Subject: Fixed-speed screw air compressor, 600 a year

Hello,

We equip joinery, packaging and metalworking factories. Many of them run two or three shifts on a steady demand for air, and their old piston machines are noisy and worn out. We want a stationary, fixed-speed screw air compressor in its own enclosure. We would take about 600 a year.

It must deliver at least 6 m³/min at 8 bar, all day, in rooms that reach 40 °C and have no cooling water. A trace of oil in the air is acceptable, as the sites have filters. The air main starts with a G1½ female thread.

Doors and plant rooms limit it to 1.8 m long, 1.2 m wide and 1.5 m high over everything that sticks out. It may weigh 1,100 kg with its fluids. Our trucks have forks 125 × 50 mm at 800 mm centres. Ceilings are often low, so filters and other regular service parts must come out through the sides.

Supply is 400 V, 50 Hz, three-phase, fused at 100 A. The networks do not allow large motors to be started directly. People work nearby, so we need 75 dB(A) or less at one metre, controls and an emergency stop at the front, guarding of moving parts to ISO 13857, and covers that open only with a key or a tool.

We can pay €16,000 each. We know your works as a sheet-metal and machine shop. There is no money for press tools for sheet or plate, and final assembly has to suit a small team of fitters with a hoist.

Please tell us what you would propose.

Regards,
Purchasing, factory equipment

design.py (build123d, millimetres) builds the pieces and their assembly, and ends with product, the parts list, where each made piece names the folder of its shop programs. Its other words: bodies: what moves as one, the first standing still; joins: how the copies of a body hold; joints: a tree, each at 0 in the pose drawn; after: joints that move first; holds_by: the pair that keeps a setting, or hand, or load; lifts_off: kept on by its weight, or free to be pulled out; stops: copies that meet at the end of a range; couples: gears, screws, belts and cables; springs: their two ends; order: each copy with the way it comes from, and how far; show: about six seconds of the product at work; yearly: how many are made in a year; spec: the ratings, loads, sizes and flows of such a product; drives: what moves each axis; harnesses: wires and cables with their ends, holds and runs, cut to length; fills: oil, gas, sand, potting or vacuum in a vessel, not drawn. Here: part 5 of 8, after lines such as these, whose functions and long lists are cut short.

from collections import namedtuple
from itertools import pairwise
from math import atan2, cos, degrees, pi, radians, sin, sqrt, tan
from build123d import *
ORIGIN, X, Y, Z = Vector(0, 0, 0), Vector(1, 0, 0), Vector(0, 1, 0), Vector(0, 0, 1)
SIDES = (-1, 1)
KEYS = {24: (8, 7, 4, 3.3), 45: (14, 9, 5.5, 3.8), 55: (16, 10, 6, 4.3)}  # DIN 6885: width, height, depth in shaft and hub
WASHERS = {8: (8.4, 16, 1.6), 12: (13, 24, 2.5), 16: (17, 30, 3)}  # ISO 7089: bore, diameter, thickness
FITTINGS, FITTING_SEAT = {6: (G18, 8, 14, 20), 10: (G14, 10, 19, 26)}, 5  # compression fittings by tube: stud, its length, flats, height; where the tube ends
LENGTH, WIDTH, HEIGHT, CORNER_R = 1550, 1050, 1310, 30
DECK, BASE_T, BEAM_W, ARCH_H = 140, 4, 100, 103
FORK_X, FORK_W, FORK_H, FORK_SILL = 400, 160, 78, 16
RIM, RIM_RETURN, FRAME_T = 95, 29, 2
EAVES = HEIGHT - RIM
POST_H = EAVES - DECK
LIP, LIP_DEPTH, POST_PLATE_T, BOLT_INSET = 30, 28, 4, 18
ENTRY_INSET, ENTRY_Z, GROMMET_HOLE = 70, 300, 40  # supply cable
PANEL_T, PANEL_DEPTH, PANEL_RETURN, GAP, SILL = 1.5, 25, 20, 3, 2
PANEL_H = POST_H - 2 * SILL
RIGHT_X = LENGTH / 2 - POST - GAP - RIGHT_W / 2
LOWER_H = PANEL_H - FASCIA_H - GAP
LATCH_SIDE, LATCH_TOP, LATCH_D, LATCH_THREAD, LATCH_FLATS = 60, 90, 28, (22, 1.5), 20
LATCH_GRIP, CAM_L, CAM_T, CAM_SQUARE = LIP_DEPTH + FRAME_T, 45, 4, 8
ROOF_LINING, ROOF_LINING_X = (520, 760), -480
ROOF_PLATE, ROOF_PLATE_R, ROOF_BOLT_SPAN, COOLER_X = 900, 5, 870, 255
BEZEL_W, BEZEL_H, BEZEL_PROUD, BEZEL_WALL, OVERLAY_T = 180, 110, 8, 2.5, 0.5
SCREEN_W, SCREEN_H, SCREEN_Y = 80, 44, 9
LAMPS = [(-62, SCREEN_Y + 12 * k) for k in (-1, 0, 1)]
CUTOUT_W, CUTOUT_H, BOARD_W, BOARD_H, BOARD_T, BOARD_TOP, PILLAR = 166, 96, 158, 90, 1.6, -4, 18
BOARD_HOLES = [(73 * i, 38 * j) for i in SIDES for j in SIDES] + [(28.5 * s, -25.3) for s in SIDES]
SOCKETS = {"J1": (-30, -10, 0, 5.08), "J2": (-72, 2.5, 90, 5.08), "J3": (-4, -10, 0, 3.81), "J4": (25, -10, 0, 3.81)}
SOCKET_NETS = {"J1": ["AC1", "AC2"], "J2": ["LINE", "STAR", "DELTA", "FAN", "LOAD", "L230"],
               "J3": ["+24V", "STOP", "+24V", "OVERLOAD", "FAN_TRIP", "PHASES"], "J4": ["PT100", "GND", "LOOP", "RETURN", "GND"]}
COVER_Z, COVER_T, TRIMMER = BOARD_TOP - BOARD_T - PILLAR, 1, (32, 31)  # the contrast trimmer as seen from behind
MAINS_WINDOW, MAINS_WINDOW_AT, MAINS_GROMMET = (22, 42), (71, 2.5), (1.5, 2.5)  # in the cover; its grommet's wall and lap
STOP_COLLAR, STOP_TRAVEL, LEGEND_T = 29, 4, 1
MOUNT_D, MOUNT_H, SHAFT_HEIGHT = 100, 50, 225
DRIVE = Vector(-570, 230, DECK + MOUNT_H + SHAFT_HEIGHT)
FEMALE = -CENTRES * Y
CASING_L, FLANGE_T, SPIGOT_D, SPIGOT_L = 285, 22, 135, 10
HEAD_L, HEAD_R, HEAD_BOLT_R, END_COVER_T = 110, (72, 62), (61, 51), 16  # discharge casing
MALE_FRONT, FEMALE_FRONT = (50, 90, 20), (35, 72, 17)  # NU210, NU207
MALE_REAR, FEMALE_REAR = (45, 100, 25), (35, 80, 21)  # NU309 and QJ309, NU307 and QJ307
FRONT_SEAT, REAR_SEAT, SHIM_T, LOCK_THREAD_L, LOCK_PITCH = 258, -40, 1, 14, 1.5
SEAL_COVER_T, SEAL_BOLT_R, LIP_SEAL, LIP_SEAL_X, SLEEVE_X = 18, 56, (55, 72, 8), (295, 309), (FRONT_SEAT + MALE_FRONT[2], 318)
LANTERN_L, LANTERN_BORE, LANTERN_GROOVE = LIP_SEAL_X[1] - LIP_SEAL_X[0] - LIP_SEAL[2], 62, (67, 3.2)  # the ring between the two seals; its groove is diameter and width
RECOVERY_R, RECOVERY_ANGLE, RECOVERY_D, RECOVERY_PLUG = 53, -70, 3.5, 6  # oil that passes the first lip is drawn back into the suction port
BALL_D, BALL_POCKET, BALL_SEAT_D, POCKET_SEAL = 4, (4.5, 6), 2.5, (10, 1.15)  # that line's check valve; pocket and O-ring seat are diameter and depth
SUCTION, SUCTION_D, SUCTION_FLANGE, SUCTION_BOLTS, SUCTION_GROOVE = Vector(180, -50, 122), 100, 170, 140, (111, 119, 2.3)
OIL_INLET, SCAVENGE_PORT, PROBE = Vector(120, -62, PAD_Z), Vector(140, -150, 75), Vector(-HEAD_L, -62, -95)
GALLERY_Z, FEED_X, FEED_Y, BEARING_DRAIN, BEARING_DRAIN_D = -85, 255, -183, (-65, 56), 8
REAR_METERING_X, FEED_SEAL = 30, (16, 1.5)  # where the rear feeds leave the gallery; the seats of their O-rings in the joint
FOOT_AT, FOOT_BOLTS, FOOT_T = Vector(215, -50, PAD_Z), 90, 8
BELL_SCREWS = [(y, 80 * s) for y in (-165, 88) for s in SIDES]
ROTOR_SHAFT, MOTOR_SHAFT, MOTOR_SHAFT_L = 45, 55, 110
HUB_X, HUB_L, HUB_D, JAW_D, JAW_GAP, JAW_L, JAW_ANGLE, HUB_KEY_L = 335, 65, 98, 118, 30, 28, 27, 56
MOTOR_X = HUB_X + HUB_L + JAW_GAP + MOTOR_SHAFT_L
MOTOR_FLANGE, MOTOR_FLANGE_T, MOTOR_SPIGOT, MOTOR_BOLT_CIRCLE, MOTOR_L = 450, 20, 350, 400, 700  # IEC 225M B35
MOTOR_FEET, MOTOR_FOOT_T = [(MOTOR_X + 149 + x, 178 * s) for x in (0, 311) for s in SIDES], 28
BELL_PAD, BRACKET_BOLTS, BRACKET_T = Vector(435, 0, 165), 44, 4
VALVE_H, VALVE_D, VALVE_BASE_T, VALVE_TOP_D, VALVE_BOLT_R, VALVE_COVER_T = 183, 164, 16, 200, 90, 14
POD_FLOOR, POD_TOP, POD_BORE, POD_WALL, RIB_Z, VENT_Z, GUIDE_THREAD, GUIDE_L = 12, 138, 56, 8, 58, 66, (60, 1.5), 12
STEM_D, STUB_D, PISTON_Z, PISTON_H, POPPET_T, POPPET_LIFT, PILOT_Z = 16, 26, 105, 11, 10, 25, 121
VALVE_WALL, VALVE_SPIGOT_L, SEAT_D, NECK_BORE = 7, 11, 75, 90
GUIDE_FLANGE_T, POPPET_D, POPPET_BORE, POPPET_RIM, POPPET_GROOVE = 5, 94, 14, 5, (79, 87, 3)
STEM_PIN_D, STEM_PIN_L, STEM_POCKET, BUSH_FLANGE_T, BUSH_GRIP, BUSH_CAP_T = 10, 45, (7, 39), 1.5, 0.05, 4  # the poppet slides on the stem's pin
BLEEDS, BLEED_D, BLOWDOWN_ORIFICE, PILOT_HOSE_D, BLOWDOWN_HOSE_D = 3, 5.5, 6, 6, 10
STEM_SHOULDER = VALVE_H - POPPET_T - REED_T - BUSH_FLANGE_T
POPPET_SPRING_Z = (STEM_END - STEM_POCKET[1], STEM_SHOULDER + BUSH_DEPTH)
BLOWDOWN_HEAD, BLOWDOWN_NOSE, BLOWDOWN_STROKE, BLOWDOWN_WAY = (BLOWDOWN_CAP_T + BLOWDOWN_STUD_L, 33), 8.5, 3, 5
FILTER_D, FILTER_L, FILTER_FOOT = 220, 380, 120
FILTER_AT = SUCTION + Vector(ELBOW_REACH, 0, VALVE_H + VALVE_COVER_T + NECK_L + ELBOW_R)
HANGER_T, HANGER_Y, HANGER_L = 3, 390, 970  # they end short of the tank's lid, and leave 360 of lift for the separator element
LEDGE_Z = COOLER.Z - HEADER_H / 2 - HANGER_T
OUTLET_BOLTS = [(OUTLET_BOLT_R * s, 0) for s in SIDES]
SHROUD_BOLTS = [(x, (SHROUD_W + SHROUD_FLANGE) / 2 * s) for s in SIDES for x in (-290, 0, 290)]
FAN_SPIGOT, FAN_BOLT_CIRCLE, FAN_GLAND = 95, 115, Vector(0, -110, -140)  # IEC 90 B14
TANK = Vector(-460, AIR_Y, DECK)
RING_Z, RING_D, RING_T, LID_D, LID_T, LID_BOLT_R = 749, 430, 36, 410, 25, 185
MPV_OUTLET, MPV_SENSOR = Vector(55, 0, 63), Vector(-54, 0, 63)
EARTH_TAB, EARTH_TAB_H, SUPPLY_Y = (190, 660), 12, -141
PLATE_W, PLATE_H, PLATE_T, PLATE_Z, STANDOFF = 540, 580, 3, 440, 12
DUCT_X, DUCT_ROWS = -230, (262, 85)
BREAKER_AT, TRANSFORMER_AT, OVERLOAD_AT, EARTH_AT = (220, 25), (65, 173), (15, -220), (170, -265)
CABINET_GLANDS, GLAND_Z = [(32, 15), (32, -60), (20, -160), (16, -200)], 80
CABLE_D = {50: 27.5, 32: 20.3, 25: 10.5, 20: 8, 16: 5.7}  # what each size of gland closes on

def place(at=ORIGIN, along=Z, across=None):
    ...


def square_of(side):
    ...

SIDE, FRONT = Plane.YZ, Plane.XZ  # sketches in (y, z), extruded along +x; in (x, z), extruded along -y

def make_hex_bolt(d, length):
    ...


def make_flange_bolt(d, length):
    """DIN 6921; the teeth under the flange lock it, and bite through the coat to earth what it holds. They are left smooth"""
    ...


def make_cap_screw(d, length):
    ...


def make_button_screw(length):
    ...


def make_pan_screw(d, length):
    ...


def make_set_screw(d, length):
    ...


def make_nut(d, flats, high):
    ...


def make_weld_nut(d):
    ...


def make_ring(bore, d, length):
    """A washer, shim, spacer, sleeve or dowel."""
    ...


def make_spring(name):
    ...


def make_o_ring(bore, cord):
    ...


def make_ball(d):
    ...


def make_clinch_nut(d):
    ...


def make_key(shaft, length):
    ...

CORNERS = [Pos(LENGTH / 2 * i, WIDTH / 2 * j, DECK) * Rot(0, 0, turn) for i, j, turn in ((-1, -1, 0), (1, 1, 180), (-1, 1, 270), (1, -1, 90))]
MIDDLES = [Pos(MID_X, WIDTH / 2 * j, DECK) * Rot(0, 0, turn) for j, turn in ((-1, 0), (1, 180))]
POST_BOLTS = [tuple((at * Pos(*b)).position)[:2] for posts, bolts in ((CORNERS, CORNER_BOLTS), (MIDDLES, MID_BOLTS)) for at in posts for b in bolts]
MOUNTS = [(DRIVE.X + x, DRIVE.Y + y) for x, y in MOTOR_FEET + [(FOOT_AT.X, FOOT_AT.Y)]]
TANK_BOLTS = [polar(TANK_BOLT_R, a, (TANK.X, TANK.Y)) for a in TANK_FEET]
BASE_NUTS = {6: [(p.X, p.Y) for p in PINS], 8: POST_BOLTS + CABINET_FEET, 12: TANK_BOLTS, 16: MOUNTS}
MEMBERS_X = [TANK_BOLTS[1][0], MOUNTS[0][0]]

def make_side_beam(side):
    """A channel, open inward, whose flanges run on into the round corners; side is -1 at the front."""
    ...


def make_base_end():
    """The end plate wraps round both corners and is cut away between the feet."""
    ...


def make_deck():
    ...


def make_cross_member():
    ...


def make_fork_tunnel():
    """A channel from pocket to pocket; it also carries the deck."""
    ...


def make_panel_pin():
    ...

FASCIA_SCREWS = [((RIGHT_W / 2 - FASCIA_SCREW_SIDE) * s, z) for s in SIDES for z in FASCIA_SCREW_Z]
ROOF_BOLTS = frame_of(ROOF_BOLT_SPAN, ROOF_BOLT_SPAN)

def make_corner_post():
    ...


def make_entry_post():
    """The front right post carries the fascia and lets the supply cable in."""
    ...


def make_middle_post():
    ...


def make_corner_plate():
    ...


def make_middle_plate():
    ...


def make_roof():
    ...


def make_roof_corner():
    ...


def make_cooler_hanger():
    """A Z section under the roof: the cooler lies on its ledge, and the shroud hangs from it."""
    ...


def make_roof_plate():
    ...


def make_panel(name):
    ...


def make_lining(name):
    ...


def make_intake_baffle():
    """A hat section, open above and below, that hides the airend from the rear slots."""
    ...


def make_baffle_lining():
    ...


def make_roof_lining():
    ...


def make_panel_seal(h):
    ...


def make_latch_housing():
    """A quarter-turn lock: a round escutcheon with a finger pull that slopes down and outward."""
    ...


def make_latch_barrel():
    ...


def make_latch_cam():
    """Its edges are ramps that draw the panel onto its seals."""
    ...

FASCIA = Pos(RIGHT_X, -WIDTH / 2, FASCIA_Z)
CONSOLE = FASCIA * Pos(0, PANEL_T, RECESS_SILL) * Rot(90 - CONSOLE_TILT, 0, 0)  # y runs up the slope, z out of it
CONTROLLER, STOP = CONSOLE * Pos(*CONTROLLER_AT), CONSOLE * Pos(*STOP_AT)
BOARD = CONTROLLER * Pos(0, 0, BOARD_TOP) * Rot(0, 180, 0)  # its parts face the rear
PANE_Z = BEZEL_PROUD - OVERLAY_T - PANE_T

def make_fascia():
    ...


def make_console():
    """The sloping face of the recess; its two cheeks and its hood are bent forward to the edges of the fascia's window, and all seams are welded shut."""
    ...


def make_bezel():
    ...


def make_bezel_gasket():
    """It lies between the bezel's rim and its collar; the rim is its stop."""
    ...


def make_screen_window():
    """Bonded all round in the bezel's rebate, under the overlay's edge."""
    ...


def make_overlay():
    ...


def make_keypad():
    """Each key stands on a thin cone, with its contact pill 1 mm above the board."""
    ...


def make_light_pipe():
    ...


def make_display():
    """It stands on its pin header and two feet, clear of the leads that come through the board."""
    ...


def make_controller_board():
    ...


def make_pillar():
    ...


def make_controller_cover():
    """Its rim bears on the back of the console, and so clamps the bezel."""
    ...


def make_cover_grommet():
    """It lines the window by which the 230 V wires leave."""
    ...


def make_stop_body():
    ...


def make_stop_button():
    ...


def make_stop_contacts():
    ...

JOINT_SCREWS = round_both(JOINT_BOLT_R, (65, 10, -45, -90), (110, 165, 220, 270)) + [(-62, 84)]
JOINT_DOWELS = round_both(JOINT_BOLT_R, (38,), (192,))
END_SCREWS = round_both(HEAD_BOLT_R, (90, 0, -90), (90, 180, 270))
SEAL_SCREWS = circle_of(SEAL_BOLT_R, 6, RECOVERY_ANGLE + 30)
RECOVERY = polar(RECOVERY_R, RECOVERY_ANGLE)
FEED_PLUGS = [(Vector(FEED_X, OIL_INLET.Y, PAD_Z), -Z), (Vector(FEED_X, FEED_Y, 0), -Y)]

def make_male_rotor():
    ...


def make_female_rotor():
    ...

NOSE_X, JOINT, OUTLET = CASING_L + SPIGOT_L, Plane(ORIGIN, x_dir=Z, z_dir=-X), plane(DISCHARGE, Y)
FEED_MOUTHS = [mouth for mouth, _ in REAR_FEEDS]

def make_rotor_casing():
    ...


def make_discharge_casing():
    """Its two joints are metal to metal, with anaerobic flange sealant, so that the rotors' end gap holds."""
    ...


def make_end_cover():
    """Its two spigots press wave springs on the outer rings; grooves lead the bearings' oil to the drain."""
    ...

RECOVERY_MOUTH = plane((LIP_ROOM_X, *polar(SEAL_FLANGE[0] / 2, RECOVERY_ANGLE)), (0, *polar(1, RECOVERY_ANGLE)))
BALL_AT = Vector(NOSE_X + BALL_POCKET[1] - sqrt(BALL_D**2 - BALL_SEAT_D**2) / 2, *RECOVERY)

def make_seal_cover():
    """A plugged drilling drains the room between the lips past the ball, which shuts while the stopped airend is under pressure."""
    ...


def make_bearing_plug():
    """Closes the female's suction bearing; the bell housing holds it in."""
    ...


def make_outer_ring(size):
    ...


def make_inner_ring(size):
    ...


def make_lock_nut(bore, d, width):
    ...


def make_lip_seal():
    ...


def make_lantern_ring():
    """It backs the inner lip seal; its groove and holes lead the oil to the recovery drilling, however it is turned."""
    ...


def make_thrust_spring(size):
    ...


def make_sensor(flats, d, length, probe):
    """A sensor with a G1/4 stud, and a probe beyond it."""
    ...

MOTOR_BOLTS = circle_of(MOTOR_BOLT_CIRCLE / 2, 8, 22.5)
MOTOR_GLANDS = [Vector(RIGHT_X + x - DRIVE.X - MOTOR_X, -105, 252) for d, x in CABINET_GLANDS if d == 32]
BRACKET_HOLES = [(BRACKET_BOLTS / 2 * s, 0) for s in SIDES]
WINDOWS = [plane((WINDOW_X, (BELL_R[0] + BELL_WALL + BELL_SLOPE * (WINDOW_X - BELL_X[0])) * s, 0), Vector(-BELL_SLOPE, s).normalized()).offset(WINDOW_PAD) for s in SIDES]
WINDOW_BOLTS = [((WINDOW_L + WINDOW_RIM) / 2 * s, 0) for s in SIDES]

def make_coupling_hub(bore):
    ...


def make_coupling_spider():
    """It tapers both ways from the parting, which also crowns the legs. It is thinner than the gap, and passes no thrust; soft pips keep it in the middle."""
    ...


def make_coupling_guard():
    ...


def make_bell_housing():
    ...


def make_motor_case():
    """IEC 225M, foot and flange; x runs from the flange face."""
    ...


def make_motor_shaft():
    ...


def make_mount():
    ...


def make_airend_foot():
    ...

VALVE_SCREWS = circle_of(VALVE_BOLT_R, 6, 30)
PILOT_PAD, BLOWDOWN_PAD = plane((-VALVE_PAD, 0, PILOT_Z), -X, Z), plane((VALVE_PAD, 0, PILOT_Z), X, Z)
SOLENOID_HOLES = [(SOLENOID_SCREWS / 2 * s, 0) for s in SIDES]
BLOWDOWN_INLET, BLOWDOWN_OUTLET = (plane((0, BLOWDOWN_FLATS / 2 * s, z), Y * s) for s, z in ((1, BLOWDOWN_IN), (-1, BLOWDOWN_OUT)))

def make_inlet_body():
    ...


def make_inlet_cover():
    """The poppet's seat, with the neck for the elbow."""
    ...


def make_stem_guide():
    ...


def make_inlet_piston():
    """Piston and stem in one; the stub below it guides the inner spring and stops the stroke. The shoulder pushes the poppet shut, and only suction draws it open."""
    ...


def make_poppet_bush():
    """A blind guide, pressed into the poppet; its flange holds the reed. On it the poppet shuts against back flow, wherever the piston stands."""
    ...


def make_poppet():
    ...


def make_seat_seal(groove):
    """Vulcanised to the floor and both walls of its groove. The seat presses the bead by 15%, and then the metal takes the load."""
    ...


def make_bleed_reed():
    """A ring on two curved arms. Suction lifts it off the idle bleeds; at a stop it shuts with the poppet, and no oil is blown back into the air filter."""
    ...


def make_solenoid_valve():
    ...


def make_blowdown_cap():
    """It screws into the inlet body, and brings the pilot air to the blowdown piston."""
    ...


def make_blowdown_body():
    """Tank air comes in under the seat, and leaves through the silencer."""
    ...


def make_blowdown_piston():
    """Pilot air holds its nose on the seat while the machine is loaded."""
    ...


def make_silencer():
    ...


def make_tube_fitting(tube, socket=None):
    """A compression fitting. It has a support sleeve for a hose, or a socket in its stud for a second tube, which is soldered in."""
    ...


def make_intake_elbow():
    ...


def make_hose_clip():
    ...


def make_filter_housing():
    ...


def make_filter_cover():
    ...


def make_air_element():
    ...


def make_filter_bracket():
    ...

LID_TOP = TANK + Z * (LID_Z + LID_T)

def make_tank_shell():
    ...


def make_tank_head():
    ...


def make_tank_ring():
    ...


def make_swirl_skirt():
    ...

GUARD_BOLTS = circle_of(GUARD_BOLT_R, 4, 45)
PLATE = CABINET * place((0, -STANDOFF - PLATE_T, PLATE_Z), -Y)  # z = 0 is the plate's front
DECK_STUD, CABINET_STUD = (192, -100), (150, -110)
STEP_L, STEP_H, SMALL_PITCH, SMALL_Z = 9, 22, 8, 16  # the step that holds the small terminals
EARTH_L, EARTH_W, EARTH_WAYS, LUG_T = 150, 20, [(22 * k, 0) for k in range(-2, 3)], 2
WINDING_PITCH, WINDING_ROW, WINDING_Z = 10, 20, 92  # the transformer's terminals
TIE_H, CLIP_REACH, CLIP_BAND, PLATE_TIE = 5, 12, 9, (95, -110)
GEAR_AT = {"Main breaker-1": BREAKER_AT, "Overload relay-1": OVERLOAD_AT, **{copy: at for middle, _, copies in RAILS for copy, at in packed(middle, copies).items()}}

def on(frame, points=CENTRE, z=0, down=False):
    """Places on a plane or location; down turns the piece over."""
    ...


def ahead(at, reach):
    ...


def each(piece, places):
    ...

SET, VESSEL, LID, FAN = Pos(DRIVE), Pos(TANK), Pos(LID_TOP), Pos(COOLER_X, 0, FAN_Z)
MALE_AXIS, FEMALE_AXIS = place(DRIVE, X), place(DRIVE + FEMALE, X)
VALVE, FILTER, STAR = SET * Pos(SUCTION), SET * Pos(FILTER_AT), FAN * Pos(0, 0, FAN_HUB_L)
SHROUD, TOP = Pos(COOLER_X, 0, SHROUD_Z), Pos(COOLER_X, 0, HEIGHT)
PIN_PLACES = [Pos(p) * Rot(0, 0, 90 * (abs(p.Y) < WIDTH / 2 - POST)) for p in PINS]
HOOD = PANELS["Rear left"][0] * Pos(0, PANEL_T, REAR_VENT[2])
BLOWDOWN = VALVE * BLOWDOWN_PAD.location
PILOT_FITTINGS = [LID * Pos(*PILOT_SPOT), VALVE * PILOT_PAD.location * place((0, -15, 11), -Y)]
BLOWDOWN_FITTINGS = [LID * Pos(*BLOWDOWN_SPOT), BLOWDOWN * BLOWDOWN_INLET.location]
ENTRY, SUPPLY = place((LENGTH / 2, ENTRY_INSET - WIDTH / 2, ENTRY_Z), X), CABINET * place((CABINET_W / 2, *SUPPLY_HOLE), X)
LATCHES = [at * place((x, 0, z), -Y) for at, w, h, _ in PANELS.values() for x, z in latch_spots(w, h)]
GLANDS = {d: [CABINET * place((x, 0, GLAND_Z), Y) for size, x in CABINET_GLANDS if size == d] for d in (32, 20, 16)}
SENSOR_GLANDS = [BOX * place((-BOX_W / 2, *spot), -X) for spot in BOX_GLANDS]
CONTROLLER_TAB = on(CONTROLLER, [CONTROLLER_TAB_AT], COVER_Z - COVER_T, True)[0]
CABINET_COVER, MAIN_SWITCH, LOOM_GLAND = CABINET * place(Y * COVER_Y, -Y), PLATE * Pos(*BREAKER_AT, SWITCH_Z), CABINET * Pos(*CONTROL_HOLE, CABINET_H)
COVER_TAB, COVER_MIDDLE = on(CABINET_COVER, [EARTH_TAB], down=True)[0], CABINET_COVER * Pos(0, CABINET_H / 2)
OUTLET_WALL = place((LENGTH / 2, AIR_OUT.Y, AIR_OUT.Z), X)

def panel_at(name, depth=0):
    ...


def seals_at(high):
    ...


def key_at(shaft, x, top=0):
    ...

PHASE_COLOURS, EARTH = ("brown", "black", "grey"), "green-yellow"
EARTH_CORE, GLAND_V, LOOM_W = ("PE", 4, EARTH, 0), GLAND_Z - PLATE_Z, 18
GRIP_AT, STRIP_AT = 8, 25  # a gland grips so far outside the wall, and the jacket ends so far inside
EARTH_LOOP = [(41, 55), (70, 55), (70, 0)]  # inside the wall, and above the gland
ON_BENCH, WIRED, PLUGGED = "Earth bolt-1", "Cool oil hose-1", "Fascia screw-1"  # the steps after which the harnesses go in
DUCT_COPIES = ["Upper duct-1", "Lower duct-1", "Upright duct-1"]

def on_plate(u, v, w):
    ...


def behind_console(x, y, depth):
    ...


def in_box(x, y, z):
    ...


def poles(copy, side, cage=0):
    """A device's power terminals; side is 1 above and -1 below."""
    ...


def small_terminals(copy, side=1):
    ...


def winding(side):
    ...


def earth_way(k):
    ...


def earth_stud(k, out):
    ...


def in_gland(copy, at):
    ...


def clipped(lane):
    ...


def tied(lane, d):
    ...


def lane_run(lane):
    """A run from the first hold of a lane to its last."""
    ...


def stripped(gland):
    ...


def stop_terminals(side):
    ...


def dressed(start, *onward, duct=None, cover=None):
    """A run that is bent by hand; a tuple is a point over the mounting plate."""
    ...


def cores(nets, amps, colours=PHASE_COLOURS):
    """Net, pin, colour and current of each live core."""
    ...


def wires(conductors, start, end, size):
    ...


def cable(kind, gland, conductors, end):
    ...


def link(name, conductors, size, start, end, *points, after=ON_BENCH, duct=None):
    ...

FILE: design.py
def power_cable(name, conductors, size, gland, near, far, earth, *runs):
    """Its jacket ends inside the gland; the phases go on to the switchgear, the earth core to the bar."""
    copy, d, at = gland
    return {"name": name, "after": WIRED, "ends": {"gear": near, "earth": earth_way(earth), "jacket": stripped(at), "far": far}, "holds": {"gland": in_gland(copy, at)},
            "runs": [["jacket", STRIP_AT + GRIP_AT, "gland"], *runs], "cables": [cable(f"4x{size}", d, conductors, "far")],
            "wires": wires(conductors, "gear", "jacket", size) + [["PE", "earth.1", "jacket.4", f"{size} mm2 {EARTH}"]]}


def motor_cable(k, nets, near):
    u, way, low = CABINET_GLANDS[k][1], EARTH_AT[0] + EARTH_WAYS[k][0], GLAND_V - 30 - 12 * k
    box = {"on": "Motor case-1", "by": "screw", "at": DRIVE + X * MOTOR_X + MOTOR_GLANDS[k], "out": -Y}
    return power_cable(f"Motor cable {k + 1}", cores(nets, 47), 16, (f"Gland M32-{k + 1}", 32, GLANDS[32][k]), near, box, k, dressed("gear", (u, GLAND_V, 66), "jacket"),
                       dressed("earth", (way, low, 8), (way - 40, low, 60), (u + 20, low, 60), "jacket"), ["gland", 680, "far"])


def field_cable(name, conductors, kind, size, d, block, far, holds, run):
    """From a terminal block, out through its gland. The earth core has a loop, so that it lets go last."""
    at, row = GLANDS[d][0], poles(block, -1, 1)
    live, earth = ({**row, "at": row["at"] + X * row["pitch"] * shift} for shift in (len(conductors) / 2 - 2, 1.5))
    loop = [Vector(earth["at"].X, at.position.Y - depth, at.position.Z + high) for depth, high in EARTH_LOOP]
    return {"name": name, "after": WIRED, "ends": {"block": live, "earth": earth, "jacket": stripped(at), "far": far}, "holds": {"gland": in_gland(f"Gland M{d}-1", at), **holds},
            "runs": [dressed("block", at.position - Y * 48, "jacket"), dressed("earth", *loop, "jacket"), ["jacket", STRIP_AT + GRIP_AT, "gland"], run],
            "wires": wires(conductors, "block", "jacket", size) + [["PE", "earth.1", "jacket.4", f"{size} mm2 {EARTH}"]], "cables": [cable(kind, d, conductors, "far")]}


def pilot_hose(k, fitting, places, d, length):
    ends = {name: {"on": f"{fitting}-{n}", "by": "fitting", "at": ahead(at, FITTINGS[d][3]), "out": Plane(at).z_dir} for n, (name, at) in enumerate(zip("ab", places), 1)}
    over_rim = LID_TOP + Vector((ends["a"]["at"].X + ends["b"]["at"].X) / 2 - TANK.X, RING_D / 2 + 20, 50)
    return {"name": f"Pilot hose {k}", "after": WIRED, "ends": ends, "runs": [["a", length, over_rim, "b"]], "cables": [{"kind": f"braided PTFE hose {d}x{d - 2}", "d": d, "from": "a", "to": "b"}]}


def control_loom():
    """From the controller and the stop button down through the ducts to the coils, the contacts and the transformer. Its loop in the console box lets the fascia be held off."""
    ends = {**{ref: {"board": "Controller board-1", "ref": ref} for ref in ("J1", "J2", "J3")}, "stop_in": stop_terminals(-1), "stop_out": stop_terminals(1),
            "fan": small_terminals("Fan contactor-1"), "trip": small_terminals("Fan breaker-1"), "monitor": small_terminals("Phase monitor-1"), "fuse_out": poles("Control fuse-1", 1),
            "star": small_terminals("Contactor-3"), "delta": small_terminals("Contactor-2"), "line": small_terminals("Contactor-1"), "fuse_in": poles("Control fuse-1", -1),
            "overload": small_terminals("Overload relay-1", -1), "secondary": winding(-1), "block": poles("Terminal block-2", 1),
            "low_in": poles("Control fuse-2", -1), "low_out": poles("Control fuse-2", 1)}
    holds = tied("console", 9) | tied("plate", 5.5) | {"gland": in_gland("Gland M25-1", LOOM_GLAND)}
    (upper, lower), lane, reach = DUCT_ROWS, PLATE_TIE[0], OVERLOAD_AT[1] - 65
    runs = [dressed("stop_out", behind_console(138, 45, 40), behind_console(100, 45, 60), behind_console(100, -40, 60), "console1"), dressed("stop_in", behind_console(138, -42, 42), "console1"),
            dressed("J2", behind_console(72, 2, 58), behind_console(80, -40, 58), "console1"), dressed("console1", "console2"),
            *(dressed(ref, behind_console(-SOCKETS[ref][0], -10, 60), behind_console(-SOCKETS[ref][0] - 15, -40, 60), "console2") for ref in ("J1", "J3")),
            {"via": ["console2", 360, in_box(-160, -160, 120), in_box(-195, -130, 175), in_box(-228, -85, 155), in_box(-230, -55, 80), "gland"], "cover": "sleeve"}, dressed("gland", "tee0"),
            dressed("tee0", "tee1", duct=DUCT_COPIES[2]), dressed("tee1", (DUCT_X, -200, LOOM_W), (GEAR_AT["Terminal block-2"][0], -200, LOOM_W), "block"),
            dressed("plate1", (lane, reach, 8), (OVERLOAD_AT[0], reach, SMALL_Z), "overload")]
    leads = {"secondary": [(TRANSFORMER_AT[0], lower + 32, w) for w in (LOOM_W, WINDING_Z)], "plate1": [(lane, lower, LOOM_W)]}
    for k, (row, groups) in enumerate([(upper, [["fan"], ["trip"], ["monitor"], ["low_out", "fuse_out"]]), (lower, [["star"], ["delta"], ["fuse_in", "low_in"], ["line"], ["secondary", "plate1"]])]):
        last = f"tee{k}"
        holds[last] = {"at": on_plate(DUCT_X, row, LOOM_W), "along": Z}
        for names in groups:
            here = f"at_{names[0]}"
            holds[here] = {"at": on_plate((ends | holds)[names[0]]["at"].X - RIGHT_X, row, LOOM_W), "along": X}
            runs += [dressed(last, here, duct=DUCT_COPIES[k]), *(dressed(here, *leads.get(name, ()), name) for name in names)]
            last = here
    coils = [("230", "secondary.1 fuse_in.1"), ("FUSED230", "fuse_out.1 overload.3"), ("HEALTHY230", "overload.4 stop_in.1"), ("L230", "stop_out.1 J2.6"), ("LINE", "J2.1 line.1"),
             ("STAR", "J2.2 delta.3"), ("STAR_COIL", "delta.4 star.1"), ("DELTA", "J2.3 star.3"), ("DELTA_COIL", "star.4 delta.1"), ("FAN", "J2.4 fan.1"), ("LOAD", "J2.5 block.1"),
             ("N", "secondary.2 line.2 delta.2 star.2 fan.2 block.2"), ("20", "secondary.3 low_in.1"), ("AC1", "low_out.1 J1.1"), ("AC2", "secondary.4 J1.2")]
    inputs = [("+24V", "J3.1 stop_in.2"), ("STOP", "stop_out.2 J3.2"), ("+24V", "J3.3 trip.1 monitor.1 overload.1"),
              ("OVERLOAD", "overload.2 J3.4"), ("FAN_TRIP", "trip.2 J3.5"), ("PHASES", "monitor.2 J3.6")]
    chains = [[net, a, b, kind, amps] for nets, kind, amps in ((coils, "0.75 mm2 red", 0.6), (inputs, "0.5 mm2 blue", 0.02)) for net, pins in nets for a, b in pairwise(pins.split())]
    return {"name": "Control loom", "after": WIRED, "ends": ends, "holds": holds, "runs": runs, "wires": chains + [["N>PE", "secondary.2", "block.4", f"1.5 mm2 {EARTH}"]]}


def sensor_cables():
    """A solder sleeve in the console box joins the two screens to a lead, which earths them at this end only. The 24 V circuit's minus has an earth lead of its own."""
    probe, gauge = DRIVE + PROBE - X * 42, LID_TOP + MPV_SENSOR - X * 72
    holds = tied("top", 10) | tied("riser", CABLE_D[16]) | tied("roof", CABLE_D[16]) | clipped("probe") | clipped("corner")
    holds |= {f"gland{k}": in_gland(f"Gland M16-{k}", at) for k, at in enumerate(SENSOR_GLANDS, 2)}
    riser, roof = (holds[lane_run(lane)[-1]]["at"] for lane in ("riser", "roof"))
    plug = {"by": "M12 4", "out": -X, "fitted_in_place": True}  # with screw terminals, put on once the cable is through its gland
    return {"name": "Sensor cables", "after": WIRED, "holds": holds,
            "ends": {"J4": {"board": "Controller board-1", "ref": "J4"}, "pressure": {"on": "Pressure sensor-1", "at": gauge, "exit": Z, **plug},
                     "temperature": {"on": "Temperature sensor-1", "at": probe, "exit": -Y, **plug},
                     "screens": {"by": "splice", "at": holds["top1"]["at"] + X * 60, "along": X}, "minus_earth": earth_stud(6, X), "screen_earth": earth_stud(7, X)},
            "wires": [["GND>PE", "J4.5", "minus_earth.1", f"1 mm2 {EARTH}"], ["PE", "screens.1", "screen_earth.1", f"1 mm2 {EARTH}"]],
            "runs": [["J4", 340, in_box(-20, -70, 110), in_box(80, -85, 60), "screens", 60, *lane_run("top")], ["top1", 130, "minus_earth"], ["top1", 130, "screen_earth"],
                     ["top2", 117, "gland3", 430, in_box(-320, -140, 200), *lane_run("roof"), 425, roof - X * 50 - Z * 55, "pressure"],
                     ["top2", 117, "gland2", 250, in_box(-330, -30, 50), *lane_run("riser"), 475, Vector(riser.X - 30, riser.Y + 70, DECK + 40),
                      *lane_run("probe"), 124, "corner1", 240, "temperature"]],
            "cables": [{"kind": "2x0.34 screened cable", "d": CABLE_D[16], "from": "J4", "to": end, "cores": [[SOCKET_NETS["J4"][pin - 1], str(pin), far, colour, 0.02] for pin, far, colour in pins]}
                       for end, pins in (("temperature", [(1, "1", "brown"), (2, "3", "blue")]), ("pressure", [(3, "1", "brown"), (4, "3", "blue")]))]}


def over(copy, v, w):
    return (GEAR_AT[copy][0], v, w)


def arch(name, conductors, size, start, end, side, v, w, *cage):
    """A link between the terminals on one side of two devices."""
    return link(name, conductors, size, poles(start, side, cage[0]), poles(end, side, cage[1]), over(start, v, w), over(end, v, w))


def star_bridge(k):
    row = poles("Contactor-3", 1, k)
    start, end = ({**row, "at": row["at"] + X * row["pitch"] * pole} for pole in (k - 1, k))
    return link(f"Star bridge {k + 1}", cores("STAR_POINT", 27, ["black"]), 6, start, end, start["at"] + Z * 30, end["at"] + Z * 30)


SUPPLY_V, SUPPLY_W, BOND = ENTRY_Z - PLATE.position.Z, PLATE.position.Y - SUPPLY.position.Y, [("PE", 1, EARTH, 0)]
SOLENOID_PLUG = (VALVE * PILOT_PAD.location * Pos(-13, 36, 35)).position
HARNESSES = [
    power_cable("Supply cable", cores("L1 L2 L3", 85), 35, ("Gland M50-1", 50, SUPPLY), poles("Main breaker-1", -1, 1), {"by": "open", "at": ENTRY.position + X * 25, "out": -X}, 4,
                dressed("jacket", over("Main breaker-1", SUPPLY_V, SUPPLY_W), over("Main breaker-1", -200, SUPPLY_W), over("Main breaker-1", -110, 46), "gear", cover="sleeve"),
                dressed("jacket", (225, SUPPLY_V, SUPPLY_W), (214, -390, 100), (214, -390, 10), "earth"), ["gland", 151, "far"]),
    link("Line feed", cores("R S T", 85), 35, poles("Main breaker-1", 1, 1), poles("Contactor-1", 1), over("Main breaker-1", 168, 50), (132, 168, 50), (132, 52, 50), over("Contactor-1", 52, 50)),
    arch("Delta feed", cores("R S T", 50), 16, "Contactor-1", "Contactor-2", 1, 35, 72, 1, 1),
    arch("Star feed", cores("W2 U2 V2", 27), 10, "Contactor-2", "Contactor-3", -1, -200, 46, 0, 0),
    star_bridge(0),
    star_bridge(1),
    link("Overload link", cores("U V W", 47), 16, poles("Contactor-1", -1), poles("Overload relay-1", 1)),
    motor_cable(0, "U1 V1 W1", poles("Overload relay-1", -1, 1)),
    motor_cable(1, "W2 U2 V2", poles("Contactor-2", -1, 1)),
    link("Fan breaker feed", cores("R S T", 3), 6, poles("Contactor-2", 1), poles("Fan breaker-1", -1), over("Contactor-2", DUCT_ROWS[1], 33), over("Fan breaker-1", DUCT_ROWS[1], 33)),
    arch("Control breaker feed", cores("R S T", 0.4), 6, "Fan breaker-1", "Control breaker-1", -1, DUCT_ROWS[1], 46, 1, 1),
    arch("Fan contactor feed", cores("FR FS FT", 2.6), 1.5, "Fan breaker-1", "Fan contactor-1", 1, DUCT_ROWS[0], 36, 0, 0),
    arch("Monitor feed", cores("CR CS CT", 0.1), 1.5, "Control breaker-1", "Phase monitor-1", 1, DUCT_ROWS[0], 36, 0, 0),
    link("Transformer feed", cores("CR CS", 0.4), 1.5, poles("Control breaker-1", 1, 1), winding(1), over("Control breaker-1", DUCT_ROWS[0], 45),
         *((TRANSFORMER_AT[0], DUCT_ROWS[0] - v, w) for v, w in ((0, 45), (32, 45), (32, WINDING_Z)))),
    link("Fan link", cores("FU FV FW", 2.6), 1.5, poles("Fan contactor-1", -1), poles("Terminal block-1", 1, 1), over("Fan contactor-1", DUCT_ROWS[1], 36),
         (DUCT_X, DUCT_ROWS[1], 36), (DUCT_X, -195, 36), over("Terminal block-1", -195, 30), duct="Upright duct-1"),
    field_cable("Fan cable", cores("FU FV FW", 2.6), "4x1.5", 1.5, 20, "Terminal block-1", {"on": "Fan motor case-1", "by": "screw", "at": FAN.position + FAN_GLAND, "out": -Z},
                tied("back", CABLE_D[20]), ["gland", 149, *lane_run("back"), 260, "far"]),
    field_cable("Solenoid cable", cores("LOAD N", 0.1, ("brown", "blue")), "3x0.75", 0.75, 16, "Terminal block-2", {"on": "Load solenoid-1", "by": "screw", "at": SOLENOID_PLUG, "out": -Z},
                clipped("solenoid") | clipped("valve"), ["gland", 350, *lane_run("solenoid"), 545, "valve1", 145, "far"]),
    link("Base bond", BOND, 16, earth_way(3), earth_stud(1, Y), (DECK_STUD[0], 14 - PLATE_Z, 8), after=WIRED),
    link("Cabinet bond", BOND, 16, earth_way(2), earth_stud(2, Y), (CABINET_STUD[0] + 15, 14 - PLATE_Z, 8), after=WIRED),
    {"name": "Fascia bond", "after": WIRED, "ends": {"a": earth_stud(3, -Plane(CONSOLE).y_dir), "b": earth_stud(4, -X)}, "runs": [["a", 300, in_box(130, -80, 70), "b"]], "wires": wires(BOND, "a", "b", 4)},
    {"name": "Controller bond", "after": "Earth nut-8", "runs": [["a", 115, "b"]], "wires": wires(BOND, "a", "b", 2.5),
     "ends": {"a": earth_stud(8, X), "b": {"on": "Earth tab-2", "by": "spade 6.3", "at": ahead(CONTROLLER_TAB, EARTH_TAB_H), "out": Plane(CONTROLLER_TAB).z_dir}}},
    {"name": "Cover bond", "after": PLUGGED, "ends": {"a": earth_stud(5, -Z), "b": {"on": "Earth tab-1", "by": "spade 6.3", "at": ahead(COVER_TAB, EARTH_TAB_H), "out": Y}},
     "runs": [["a", 260, "b"]], "wires": wires(BOND, "a", "b", 6)},  # long enough to be plugged with the cover held off
    control_loom(),
    sensor_cables(),
    pilot_hose(1, "Pilot fitting", PILOT_FITTINGS, PILOT_HOSE_D, 650),
    pilot_hose(2, "Blowdown fitting", BLOWDOWN_FITTINGS, BLOWDOWN_HOSE_D, 700),
]


if __name__ == "__main__":
    rotor_key, motor_key = HUB_X + HUB_L / 2, MOTOR_X - MOTOR_SHAFT_L + HUB_L / 2
    assembly = Compound(children=[
        make_deck(),  # Deck-1
        make_side_beam(-1),  # Front beam-1
        make_side_beam(1),  # Rear beam-1
        *each(make_base_end(), [Rot(0, 0, a) * Pos(-LENGTH / 2, 0, 0) for a in (0, 180)]),  # Base end
        *each(make_cross_member(), [Pos(x, 0, ARCH_H) for x in MEMBERS_X]),  # Cross member
        *each(make_fork_tunnel(), [Pos(FORK_X * s, 0, FORK_SILL - BASE_T) for s in SIDES]),  # Fork tunnel
        *each(make_weld_nut(16), on(Plane.XY, MOUNTS, DECK - BASE_T, True)),  # Weld nut M16
        *each(make_weld_nut(12), on(Plane.XY, TANK_BOLTS, DECK - BASE_T, True)),  # Weld nut M12
        *each(make_weld_nut(8), on(Plane.XY, BASE_NUTS[8], DECK - BASE_T, True)),  # Weld nut M8
        *each(make_weld_nut(6), [on(at, z=-BASE_T, down=True)[0] for at in PIN_PLACES]),  # Weld nut M6
        *each(make_panel_pin(), PIN_PLACES),  # Panel pin
        *each(make_corner_post(), CORNERS[:3]),  # Corner post
        CORNERS[3] * make_entry_post(),  # Entry post-1
        *each(make_middle_post(), MIDDLES),  # Middle post
        *each(make_corner_plate(), [at * Pos(0, 0, z) for at in CORNERS for z in (0, POST_H - POST_PLATE_T)]),  # Corner plate
        *each(make_middle_plate(), [at * Pos(0, 0, z) for at in MIDDLES for z in (0, POST_H - POST_PLATE_T)]),  # Middle plate
        *each(make_flange_bolt(8, 16), on(Plane.XY, POST_BOLTS, DECK + POST_PLATE_T) + on(Plane.XY, POST_BOLTS, EAVES - POST_PLATE_T, True)),  # Post bolt
        Pos(0, 0, EAVES) * make_roof(),  # Roof-1
        *each(make_roof_corner(), [at * Pos(0, 0, POST_H) for at in CORNERS]),  # Roof corner
        *each(make_cooler_hanger(), [Pos(COOLER_X, 0, LEDGE_Z) * Rot(0, 0, a) for a in (180, 0)]),  # Cooler hanger
        *each(make_clinch_nut(8), on(Plane.XY, POST_BOLTS, EAVES + FRAME_T) + on(TOP, ROOF_BOLTS, -FRAME_T, True) + on(SHROUD, GUARD_BOLTS, FRAME_T)),  # Clinch nut
        *each(make_clinch_nut(6), on(Pos(COOLER_X, 0, LEDGE_Z), SHROUD_BOLTS, HANGER_T)),  # Hanger nut
        *each(make_weld_nut(12), on(OUTLET_WALL, OUTLET_BOLTS, -FRAME_T, True)),  # Outlet nut
        TOP * make_roof_plate(),  # Roof plate-1
        *each(make_ring(*WASHERS[8]), on(TOP, ROOF_BOLTS, FRAME_T)),  # Roof plate washer
        *each(make_hex_bolt(8, 16), on(TOP, ROOF_BOLTS, FRAME_T + WASHERS[8][2])),  # Roof plate bolt

        panel_at("Left end") * make_panel("Left end"),  # Left end panel-1
        panel_at("Front left") * make_panel("Front left"),  # Front left panel-1
        panel_at("Front right") * make_panel("Front right"),  # Front right panel-1
        panel_at("Right end") * make_panel("Right end"),  # Right end panel-1
        panel_at("Rear right") * make_panel("Rear right"),  # Rear right panel-1
        panel_at("Rear left") * make_panel("Rear left"),  # Rear left panel-1
        panel_at("Left end", PANEL_T) * make_lining("Left end"),  # Left end lining-1
        panel_at("Front left", PANEL_T) * make_lining("Front left"),  # Front left lining-1
        panel_at("Front right", PANEL_T) * make_lining("Front right"),  # Front right lining-1
        panel_at("Right end", PANEL_T) * make_lining("Right end"),  # Right end lining-1
        panel_at("Rear right", PANEL_T) * make_lining("Rear right"),  # Rear right lining-1
        panel_at("Rear left", PANEL_T) * make_lining("Rear left"),  # Rear left lining-1
        HOOD * make_intake_baffle(),  # Intake baffle-1
        HOOD * make_baffle_lining(),  # Baffle lining-1
        Pos(ROOF_LINING_X, 0, HEIGHT - FRAME_T) * make_roof_lining(),  # Roof lining-1
        *each(make_panel_seal(PANEL_H), seals_at(PANEL_H)),  # Long seal
        *each(make_panel_seal(LOWER_H), seals_at(LOWER_H)),  # Short seal
        *each(make_latch_housing(), LATCHES),  # Latch housing
        *each(make_latch_barrel(), LATCHES),  # Latch barrel
        *each(make_nut(LATCH_THREAD[0], 27, 4), [at * Pos(0, 0, -PANEL_T - 4) for at in LATCHES]),  # Latch nut
        *each(make_latch_cam(), [at * Pos(0, 0, -LATCH_GRIP - CAM_T) * Rot(0, 0, 180 * (1 - k % 2)) for k, at in enumerate(LATCHES)]),  # Latch cam
        *each(make_flange_bolt(5, 10), [on(at, z=-LATCH_GRIP - CAM_T, down=True)[0] for at in LATCHES]),  # Cam screw

        FASCIA * make_fascia(),  # Fascia-1
        CONSOLE * make_console(),  # Console-1
        *each(make_button_screw(35), on(FASCIA * FRONT.location, FASCIA_SCREWS)),  # Fascia screw
        *each(make_ring(6.4, 12, LIP_DEPTH - PANEL_T), on(FASCIA * FRONT.location, FASCIA_SCREWS, -LIP_DEPTH)),  # Fascia spacer
        *each(make_clinch_nut(6), on(FASCIA * FRONT.location, FASCIA_SCREWS, -LATCH_GRIP, True)),  # Fascia nut
        CONTROLLER * make_bezel(),  # Controller bezel-1
        CONTROLLER * make_bezel_gasket(),  # Bezel gasket-1
        CONTROLLER * Pos(0, SCREEN_Y, PANE_Z) * make_screen_window(),  # Screen window-1
        CONTROLLER * Pos(0, 0, BEZEL_PROUD - OVERLAY_T) * make_overlay(),  # Controller overlay-1
        CONTROLLER * Pos(0, 0, BOARD_TOP) * make_keypad(),  # Keypad-1
        CONTROLLER * Pos(0, SCREEN_Y, BOARD_TOP) * make_display(),  # Display-1
        *each(make_light_pipe(), on(CONTROLLER, LAMPS, BEZEL_PROUD - OVERLAY_T)),  # Light pipe
        BOARD * make_controller_board(),  # Controller board-1
        *each(make_ring(3, 4, -4), on(CONTROLLER, BOARD_HOLES, BOARD_TOP, True)),  # Bezel insert
        *each(make_pillar(), on(CONTROLLER, BOARD_HOLES, BOARD_TOP - BOARD_T, True)),  # Board pillar
        CONTROLLER * Pos(0, BEZEL_H / 2 - 2, COVER_Z - COVER_T) * Rot(90, 0, 0) * make_controller_cover(),  # Controller cover-1
        CONTROLLER * Pos(*MAINS_WINDOW_AT, COVER_Z) * make_cover_grommet(),  # Cover grommet-1
        *each(make_pan_screw(3, 6), on(CONTROLLER, BOARD_HOLES, COVER_Z - COVER_T, True)),  # Controller screw
        STOP * make_ring(22.5, 60, LEGEND_T),  # Stop legend-1
        STOP * Pos(0, 0, LEGEND_T) * make_stop_body(),  # Stop body-1
        STOP * Pos(0, 0, LEGEND_T) * make_stop_button(),  # Stop button-1
        STOP * Pos(0, 0, -PANEL_T - 6) * make_nut(22, 27, 6),  # Stop nut-1
        STOP * Pos(0, 0, LEGEND_T) * make_stop_contacts(),  # Stop contacts-1

        SET * make_rotor_casing(),  # Rotor casing-1
        SET * make_discharge_casing(),  # Discharge casing-1
        SET * Pos(-HEAD_L, 0, 0) * make_end_cover(),  # End cover-1
        SET * make_seal_cover(),  # Seal cover-1
        SET * make_male_rotor(),  # Male rotor-1
        SET * Pos(FEMALE) * make_female_rotor(),  # Female rotor-1
        *each(make_outer_ring(MALE_FRONT), on(MALE_AXIS, z=FRONT_SEAT)),  # NU210 outer
        *each(make_inner_ring(MALE_FRONT), on(MALE_AXIS, z=FRONT_SEAT)),  # NU210 inner
        *each(make_outer_ring(FEMALE_FRONT), on(FEMALE_AXIS, z=FRONT_SEAT)),  # NU207 outer
        *each(make_inner_ring(FEMALE_FRONT), on(FEMALE_AXIS, z=FRONT_SEAT)),  # NU207 inner
        *each(make_outer_ring(MALE_REAR), on(MALE_AXIS, z=REAR_SEAT - MALE_REAR[2])),  # NU309 outer
        *each(make_inner_ring(MALE_REAR), on(MALE_AXIS, z=REAR_SEAT - MALE_REAR[2])),  # NU309 inner
        *each(make_outer_ring(FEMALE_REAR), on(FEMALE_AXIS, z=REAR_SEAT - FEMALE_REAR[2])),  # NU307 outer
        *each(make_inner_ring(FEMALE_REAR), on(FEMALE_AXIS, z=REAR_SEAT - FEMALE_REAR[2])),  # NU307 inner
        *each(make_outer_ring(MALE_REAR), on(MALE_AXIS, z=REAR_SEAT - 2 * MALE_REAR[2])),  # QJ309 outer
        *each(make_inner_ring(MALE_REAR), on(MALE_AXIS, z=REAR_SEAT - 2 * MALE_REAR[2])),  # QJ309 inner
        *each(make_outer_ring(FEMALE_REAR), on(FEMALE_AXIS, z=REAR_SEAT - 2 * FEMALE_REAR[2])),  # QJ307 outer
        *each(make_inner_ring(FEMALE_REAR), on(FEMALE_AXIS, z=REAR_SEAT - 2 * FEMALE_REAR[2])),  # QJ307 inner
        *each(make_ring(MALE_REAR[0], 55, SHIM_T), on(MALE_AXIS, z=REAR_SEAT)),  # Male shim
        *each(make_ring(FEMALE_REAR[0], 45, SHIM_T), on(FEMALE_AXIS, z=REAR_SEAT)),  # Female shim
        *each(make_thrust_spring(MALE_REAR), on(MALE_AXIS, z=REAR_SEAT - 2 * MALE_REAR[2], down=True)),  # Male wave spring
        *each(make_thrust_spring(FEMALE_REAR), on(FEMALE_AXIS, z=REAR_SEAT - 2 * FEMALE_REAR[2], down=True)),  # Female wave spring
        *each(make_lock_nut(MALE_REAR[0], 65, 11), on(MALE_AXIS, z=REAR_SEAT - 2 * MALE_REAR[2], down=True)),  # Male lock nut
        *each(make_lock_nut(FEMALE_REAR[0], 52, 9), on(FEMALE_AXIS, z=REAR_SEAT - 2 * FEMALE_REAR[2], down=True)),  # Female lock nut
        *each(make_ring(MALE_FRONT[0], LIP_SEAL[0], SLEEVE_X[1] - SLEEVE_X[0]), on(MALE_AXIS, z=SLEEVE_X[0])),  # Seal sleeve
        *each(make_lip_seal(), [MALE_AXIS * Pos(0, 0, x) for x in LIP_SEAL_X]),  # Lip seal
        *each(make_lantern_ring(), on(MALE_AXIS, z=LIP_SEAL_X[1] - LANTERN_L)),  # Lantern ring
        *each(make_o_ring(12, 2), on(MALE_AXIS, FEED_MOUTHS, FEED_SEAL[1] / 2)),  # Feed O-ring
        *each(make_o_ring(85, 3), on(MALE_AXIS, z=CASING_L)),  # Seal cover O-ring
        SET * Pos(BALL_AT) * make_ball(BALL_D),  # Recovery ball-1

        *each(make_o_ring(7, 1.5), on(MALE_AXIS, [RECOVERY], NOSE_X + POCKET_SEAL[1] / 2)),  # Recovery O-ring
        SET * RECOVERY_MOUTH.offset(-0.5).location * make_set_screw(RECOVERY_PLUG, 6),  # Recovery plug-1
        *each(make_bearing_plug(), on(FEMALE_AXIS, z=FRONT_SEAT + FEMALE_FRONT[2])),  # Bearing plug
        *each(make_o_ring(67, 3), on(FEMALE_AXIS, z=CASING_L - 5)),  # Plug O-ring
        *each(make_ring(0, 10, 24), on(MALE_AXIS, JOINT_DOWELS, -12)),  # Casing dowel
        *each(make_cap_screw(12, 40), on(MALE_AXIS, JOINT_SCREWS, FLANGE_T)),  # Casing screw
        *each(make_cap_screw(10, 35), on(MALE_AXIS, END_SCREWS, -HEAD_L - END_COVER_T, True)),  # End cover screw
        *each(make_cap_screw(8, 35), on(MALE_AXIS, SEAL_SCREWS, NOSE_X + SEAL_COVER_T)),  # Seal cover screw
        *each(make_set_screw(12, 12), on(MALE_AXIS, [(OIL_INLET.Y, GALLERY_Z)], CASING_L - 1)),  # Gallery plug
        *each(make_set_screw(8, 8), [SET * place(at, out) for at, out in FEED_PLUGS]),  # Feed plug
        SET * place(PROBE, -X) * make_sensor(19, 14, 30, 35),  # Temperature sensor-1

        MALE_AXIS * Pos(0, 0, HUB_X) * make_coupling_hub(ROTOR_SHAFT),  # Rotor hub-1
        SET * place(X * (motor_key + HUB_L / 2), -X, -Y) * make_coupling_hub(MOTOR_SHAFT),  # Motor hub-1
        MALE_AXIS * Pos(0, 0, HUB_X + HUB_L) * make_coupling_spider(),  # Coupling spider-1
        key_at(ROTOR_SHAFT, rotor_key) * make_key(ROTOR_SHAFT, HUB_KEY_L),  # Rotor key-1
        key_at(MOTOR_SHAFT, motor_key) * make_key(MOTOR_SHAFT, HUB_KEY_L),  # Motor key-1
        *each(make_set_screw(10, 16), [key_at(d, x, KEYS[d][1] + 16) for d, x in ((ROTOR_SHAFT, rotor_key), (MOTOR_SHAFT, motor_key))]),  # Hub set screw
        SET * make_bell_housing(),  # Bell housing-1
        *each(make_cap_screw(16, 40), on(MALE_AXIS, BELL_SCREWS, CASING_L - FLANGE_T, True)),  # Bell screw
        *each(make_coupling_guard(), [SET * window.location for window in WINDOWS]),  # Coupling guard
        *each(make_hex_bolt(6, 10), [spot for window in WINDOWS for spot in on(SET * window.location, WINDOW_BOLTS, PANEL_T)]),  # Coupling guard bolt
        SET * Pos(MOTOR_X, 0, 0) * make_motor_case(),  # Motor case-1
        SET * Pos(MOTOR_X, 0, 0) * make_motor_shaft(),  # Motor shaft-1
        *each(make_ring(*WASHERS[16]), on(MALE_AXIS, MOTOR_BOLTS, MOTOR_X + MOTOR_FLANGE_T)),  # Motor washer
        *each(make_hex_bolt(16, 45), on(MALE_AXIS, MOTOR_BOLTS, MOTOR_X + MOTOR_FLANGE_T + WASHERS[16][2])),  # Motor bolt
        *each(make_mount(), on(Plane.XY, MOUNTS, DECK)),  # Rubber mount
        Pos(*MOUNTS[4], DECK + MOUNT_H) * make_airend_foot(),  # Airend foot-1
        *each(make_hex_bolt(12, 25), on(SET * Pos(FOOT_AT), [(0, FOOT_BOLTS / 2 * s) for s in SIDES], -FOOT_T, True)),  # Foot bolt
        *each(make_ring(*WASHERS[16]), on(Pos(0, 0, MOTOR_FOOT_T), MOUNTS[:4], DECK + MOUNT_H) + on(Pos(0, 0, FOOT_T), MOUNTS[4:], DECK + MOUNT_H)),  # Mount washer
        *each(make_nut(16, 24, 14.8), on(Pos(0, 0, MOTOR_FOOT_T + 3), MOUNTS[:4], DECK + MOUNT_H) + on(Pos(0, 0, FOOT_T + 3), MOUNTS[4:], DECK + MOUNT_H)),  # Mount nut

        VALVE * Pos(0, 0, -SUCTION_GROOVE[2] / 2) * make_o_ring(112, 3),  # Suction O-ring-1
        VALVE * make_inlet_body(),  # Inlet body-1
        VALVE * Pos(0, 0, VALVE_H) * make_inlet_cover(),  # Inlet cover-1
        VALVE * Pos(0, 0, POD_TOP) * make_stem_guide(),  # Stem guide-1
        VALVE * make_inlet_piston(),  # Inlet piston-1
        VALVE * Pos(0, 0, STEM_SHOULDER + BUSH_FLANGE_T) * make_bleed_reed(),  # Bleed reed-1
        VALVE * Pos(0, 0, VALVE_H - POPPET_T) * make_poppet(),  # Poppet-1
        VALVE * Pos(0, 0, STEM_SHOULDER) * make_poppet_bush(),  # Poppet bush-1
        VALVE * Pos(0, 0, POPPET_SPRING_Z[0]) * make_spring("Poppet spring"),  # Poppet spring-1
        VALVE * Pos(0, 0, POD_FLOOR) * make_spring("Inlet spring"),  # Inlet spring-1
        VALVE * Pos(0, 0, POD_FLOOR) * make_spring("Inner inlet spring"),  # Inner inlet spring-1
        VALVE * Pos(0, 0, PISTON_Z + PISTON_H / 2) * make_o_ring(50.5, 3),  # Piston O-ring-1
        VALVE * Pos(0, 0, POD_TOP - 5) * make_o_ring(15.5, 2.5),  # Stem O-ring-1
        VALVE * Pos(0, 0, VALVE_H) * make_seat_seal(POPPET_GROOVE),  # Poppet seal-1
        VALVE * Pos(0, 0, VALVE_H - VALVE_SPIGOT_L / 2) * make_o_ring(144.5, 3),  # Inlet cover O-ring-1
        *each(make_ring(*WASHERS[12]), on(VALVE, square_of(SUCTION_BOLTS), VALVE_BASE_T)),  # Inlet washer
        *each(make_hex_bolt(12, 35), on(VALVE, square_of(SUCTION_BOLTS), VALVE_BASE_T + WASHERS[12][2])),  # Inlet bolt
        *each(make_cap_screw(8, 30), on(VALVE, VALVE_SCREWS, VALVE_H + VALVE_COVER_T)),  # Inlet cover screw
        VALVE * PILOT_PAD.location * make_solenoid_valve(),  # Load solenoid-1
        *each(make_cap_screw(4, 30), on(VALVE * PILOT_PAD.location, SOLENOID_HOLES, 22)),  # Solenoid screw
        BLOWDOWN * make_blowdown_cap(),  # Blowdown cap-1
        BLOWDOWN * make_blowdown_body(),  # Blowdown body-1
        BLOWDOWN * make_blowdown_piston(),  # Blowdown piston-1
        BLOWDOWN * Pos(0, 0, BLOWDOWN_HEAD[1] - 4.5) * make_o_ring(13, 3),  # Blowdown O-ring-1
        BLOWDOWN * Pos(0, 0, BLOWDOWN_HEAD[1]) * make_spring("Blowdown spring"),  # Blowdown spring-1
        BLOWDOWN * BLOWDOWN_OUTLET.location * make_silencer(),  # Silencer-1
        *each(make_tube_fitting(PILOT_HOSE_D), PILOT_FITTINGS),  # Pilot fitting
        *each(make_tube_fitting(BLOWDOWN_HOSE_D), BLOWDOWN_FITTINGS),  # Blowdown fitting
        VALVE * Pos(0, 0, VALVE_H + VALVE_COVER_T) * make_intake_elbow(),  # Intake elbow-1
        *each(make_hose_clip(), [VALVE * Pos(0, 0, VALVE_H + VALVE_COVER_T + 16), FILTER * place(X * -14, X)]),  # Hose clip
        FILTER * make_filter_housing(),  # Air filter housing-1
        FILTER * make_air_element(),  # Air filter element-1
        FILTER * make_filter_cover(),  # Air filter cover-1
        SET * Pos(BELL_PAD) * make_filter_bracket(),  # Filter bracket-1
        *each(make_hex_bolt(8, 16), on(SET * Pos(BELL_PAD), BRACKET_HOLES, BRACKET_T) + on(SET * Pos(BELL_PAD.X, FILTER_AT.Y, FILTER_AT.Z), BRACKET_HOLES, -FILTER_FOOT - BRACKET_T, True)),  # Bracket bolt

        VESSEL * make_tank_shell(),  # Tank shell-1
        VESSEL * make_tank_head(),  # Tank head-1
        VESSEL * Pos(0, 0, RING_Z) * make_tank_ring(),  # Tank ring-1
        VESSEL * Pos(0, 0, RING_Z) * make_swirl_skirt(),  # Swirl skirt-1
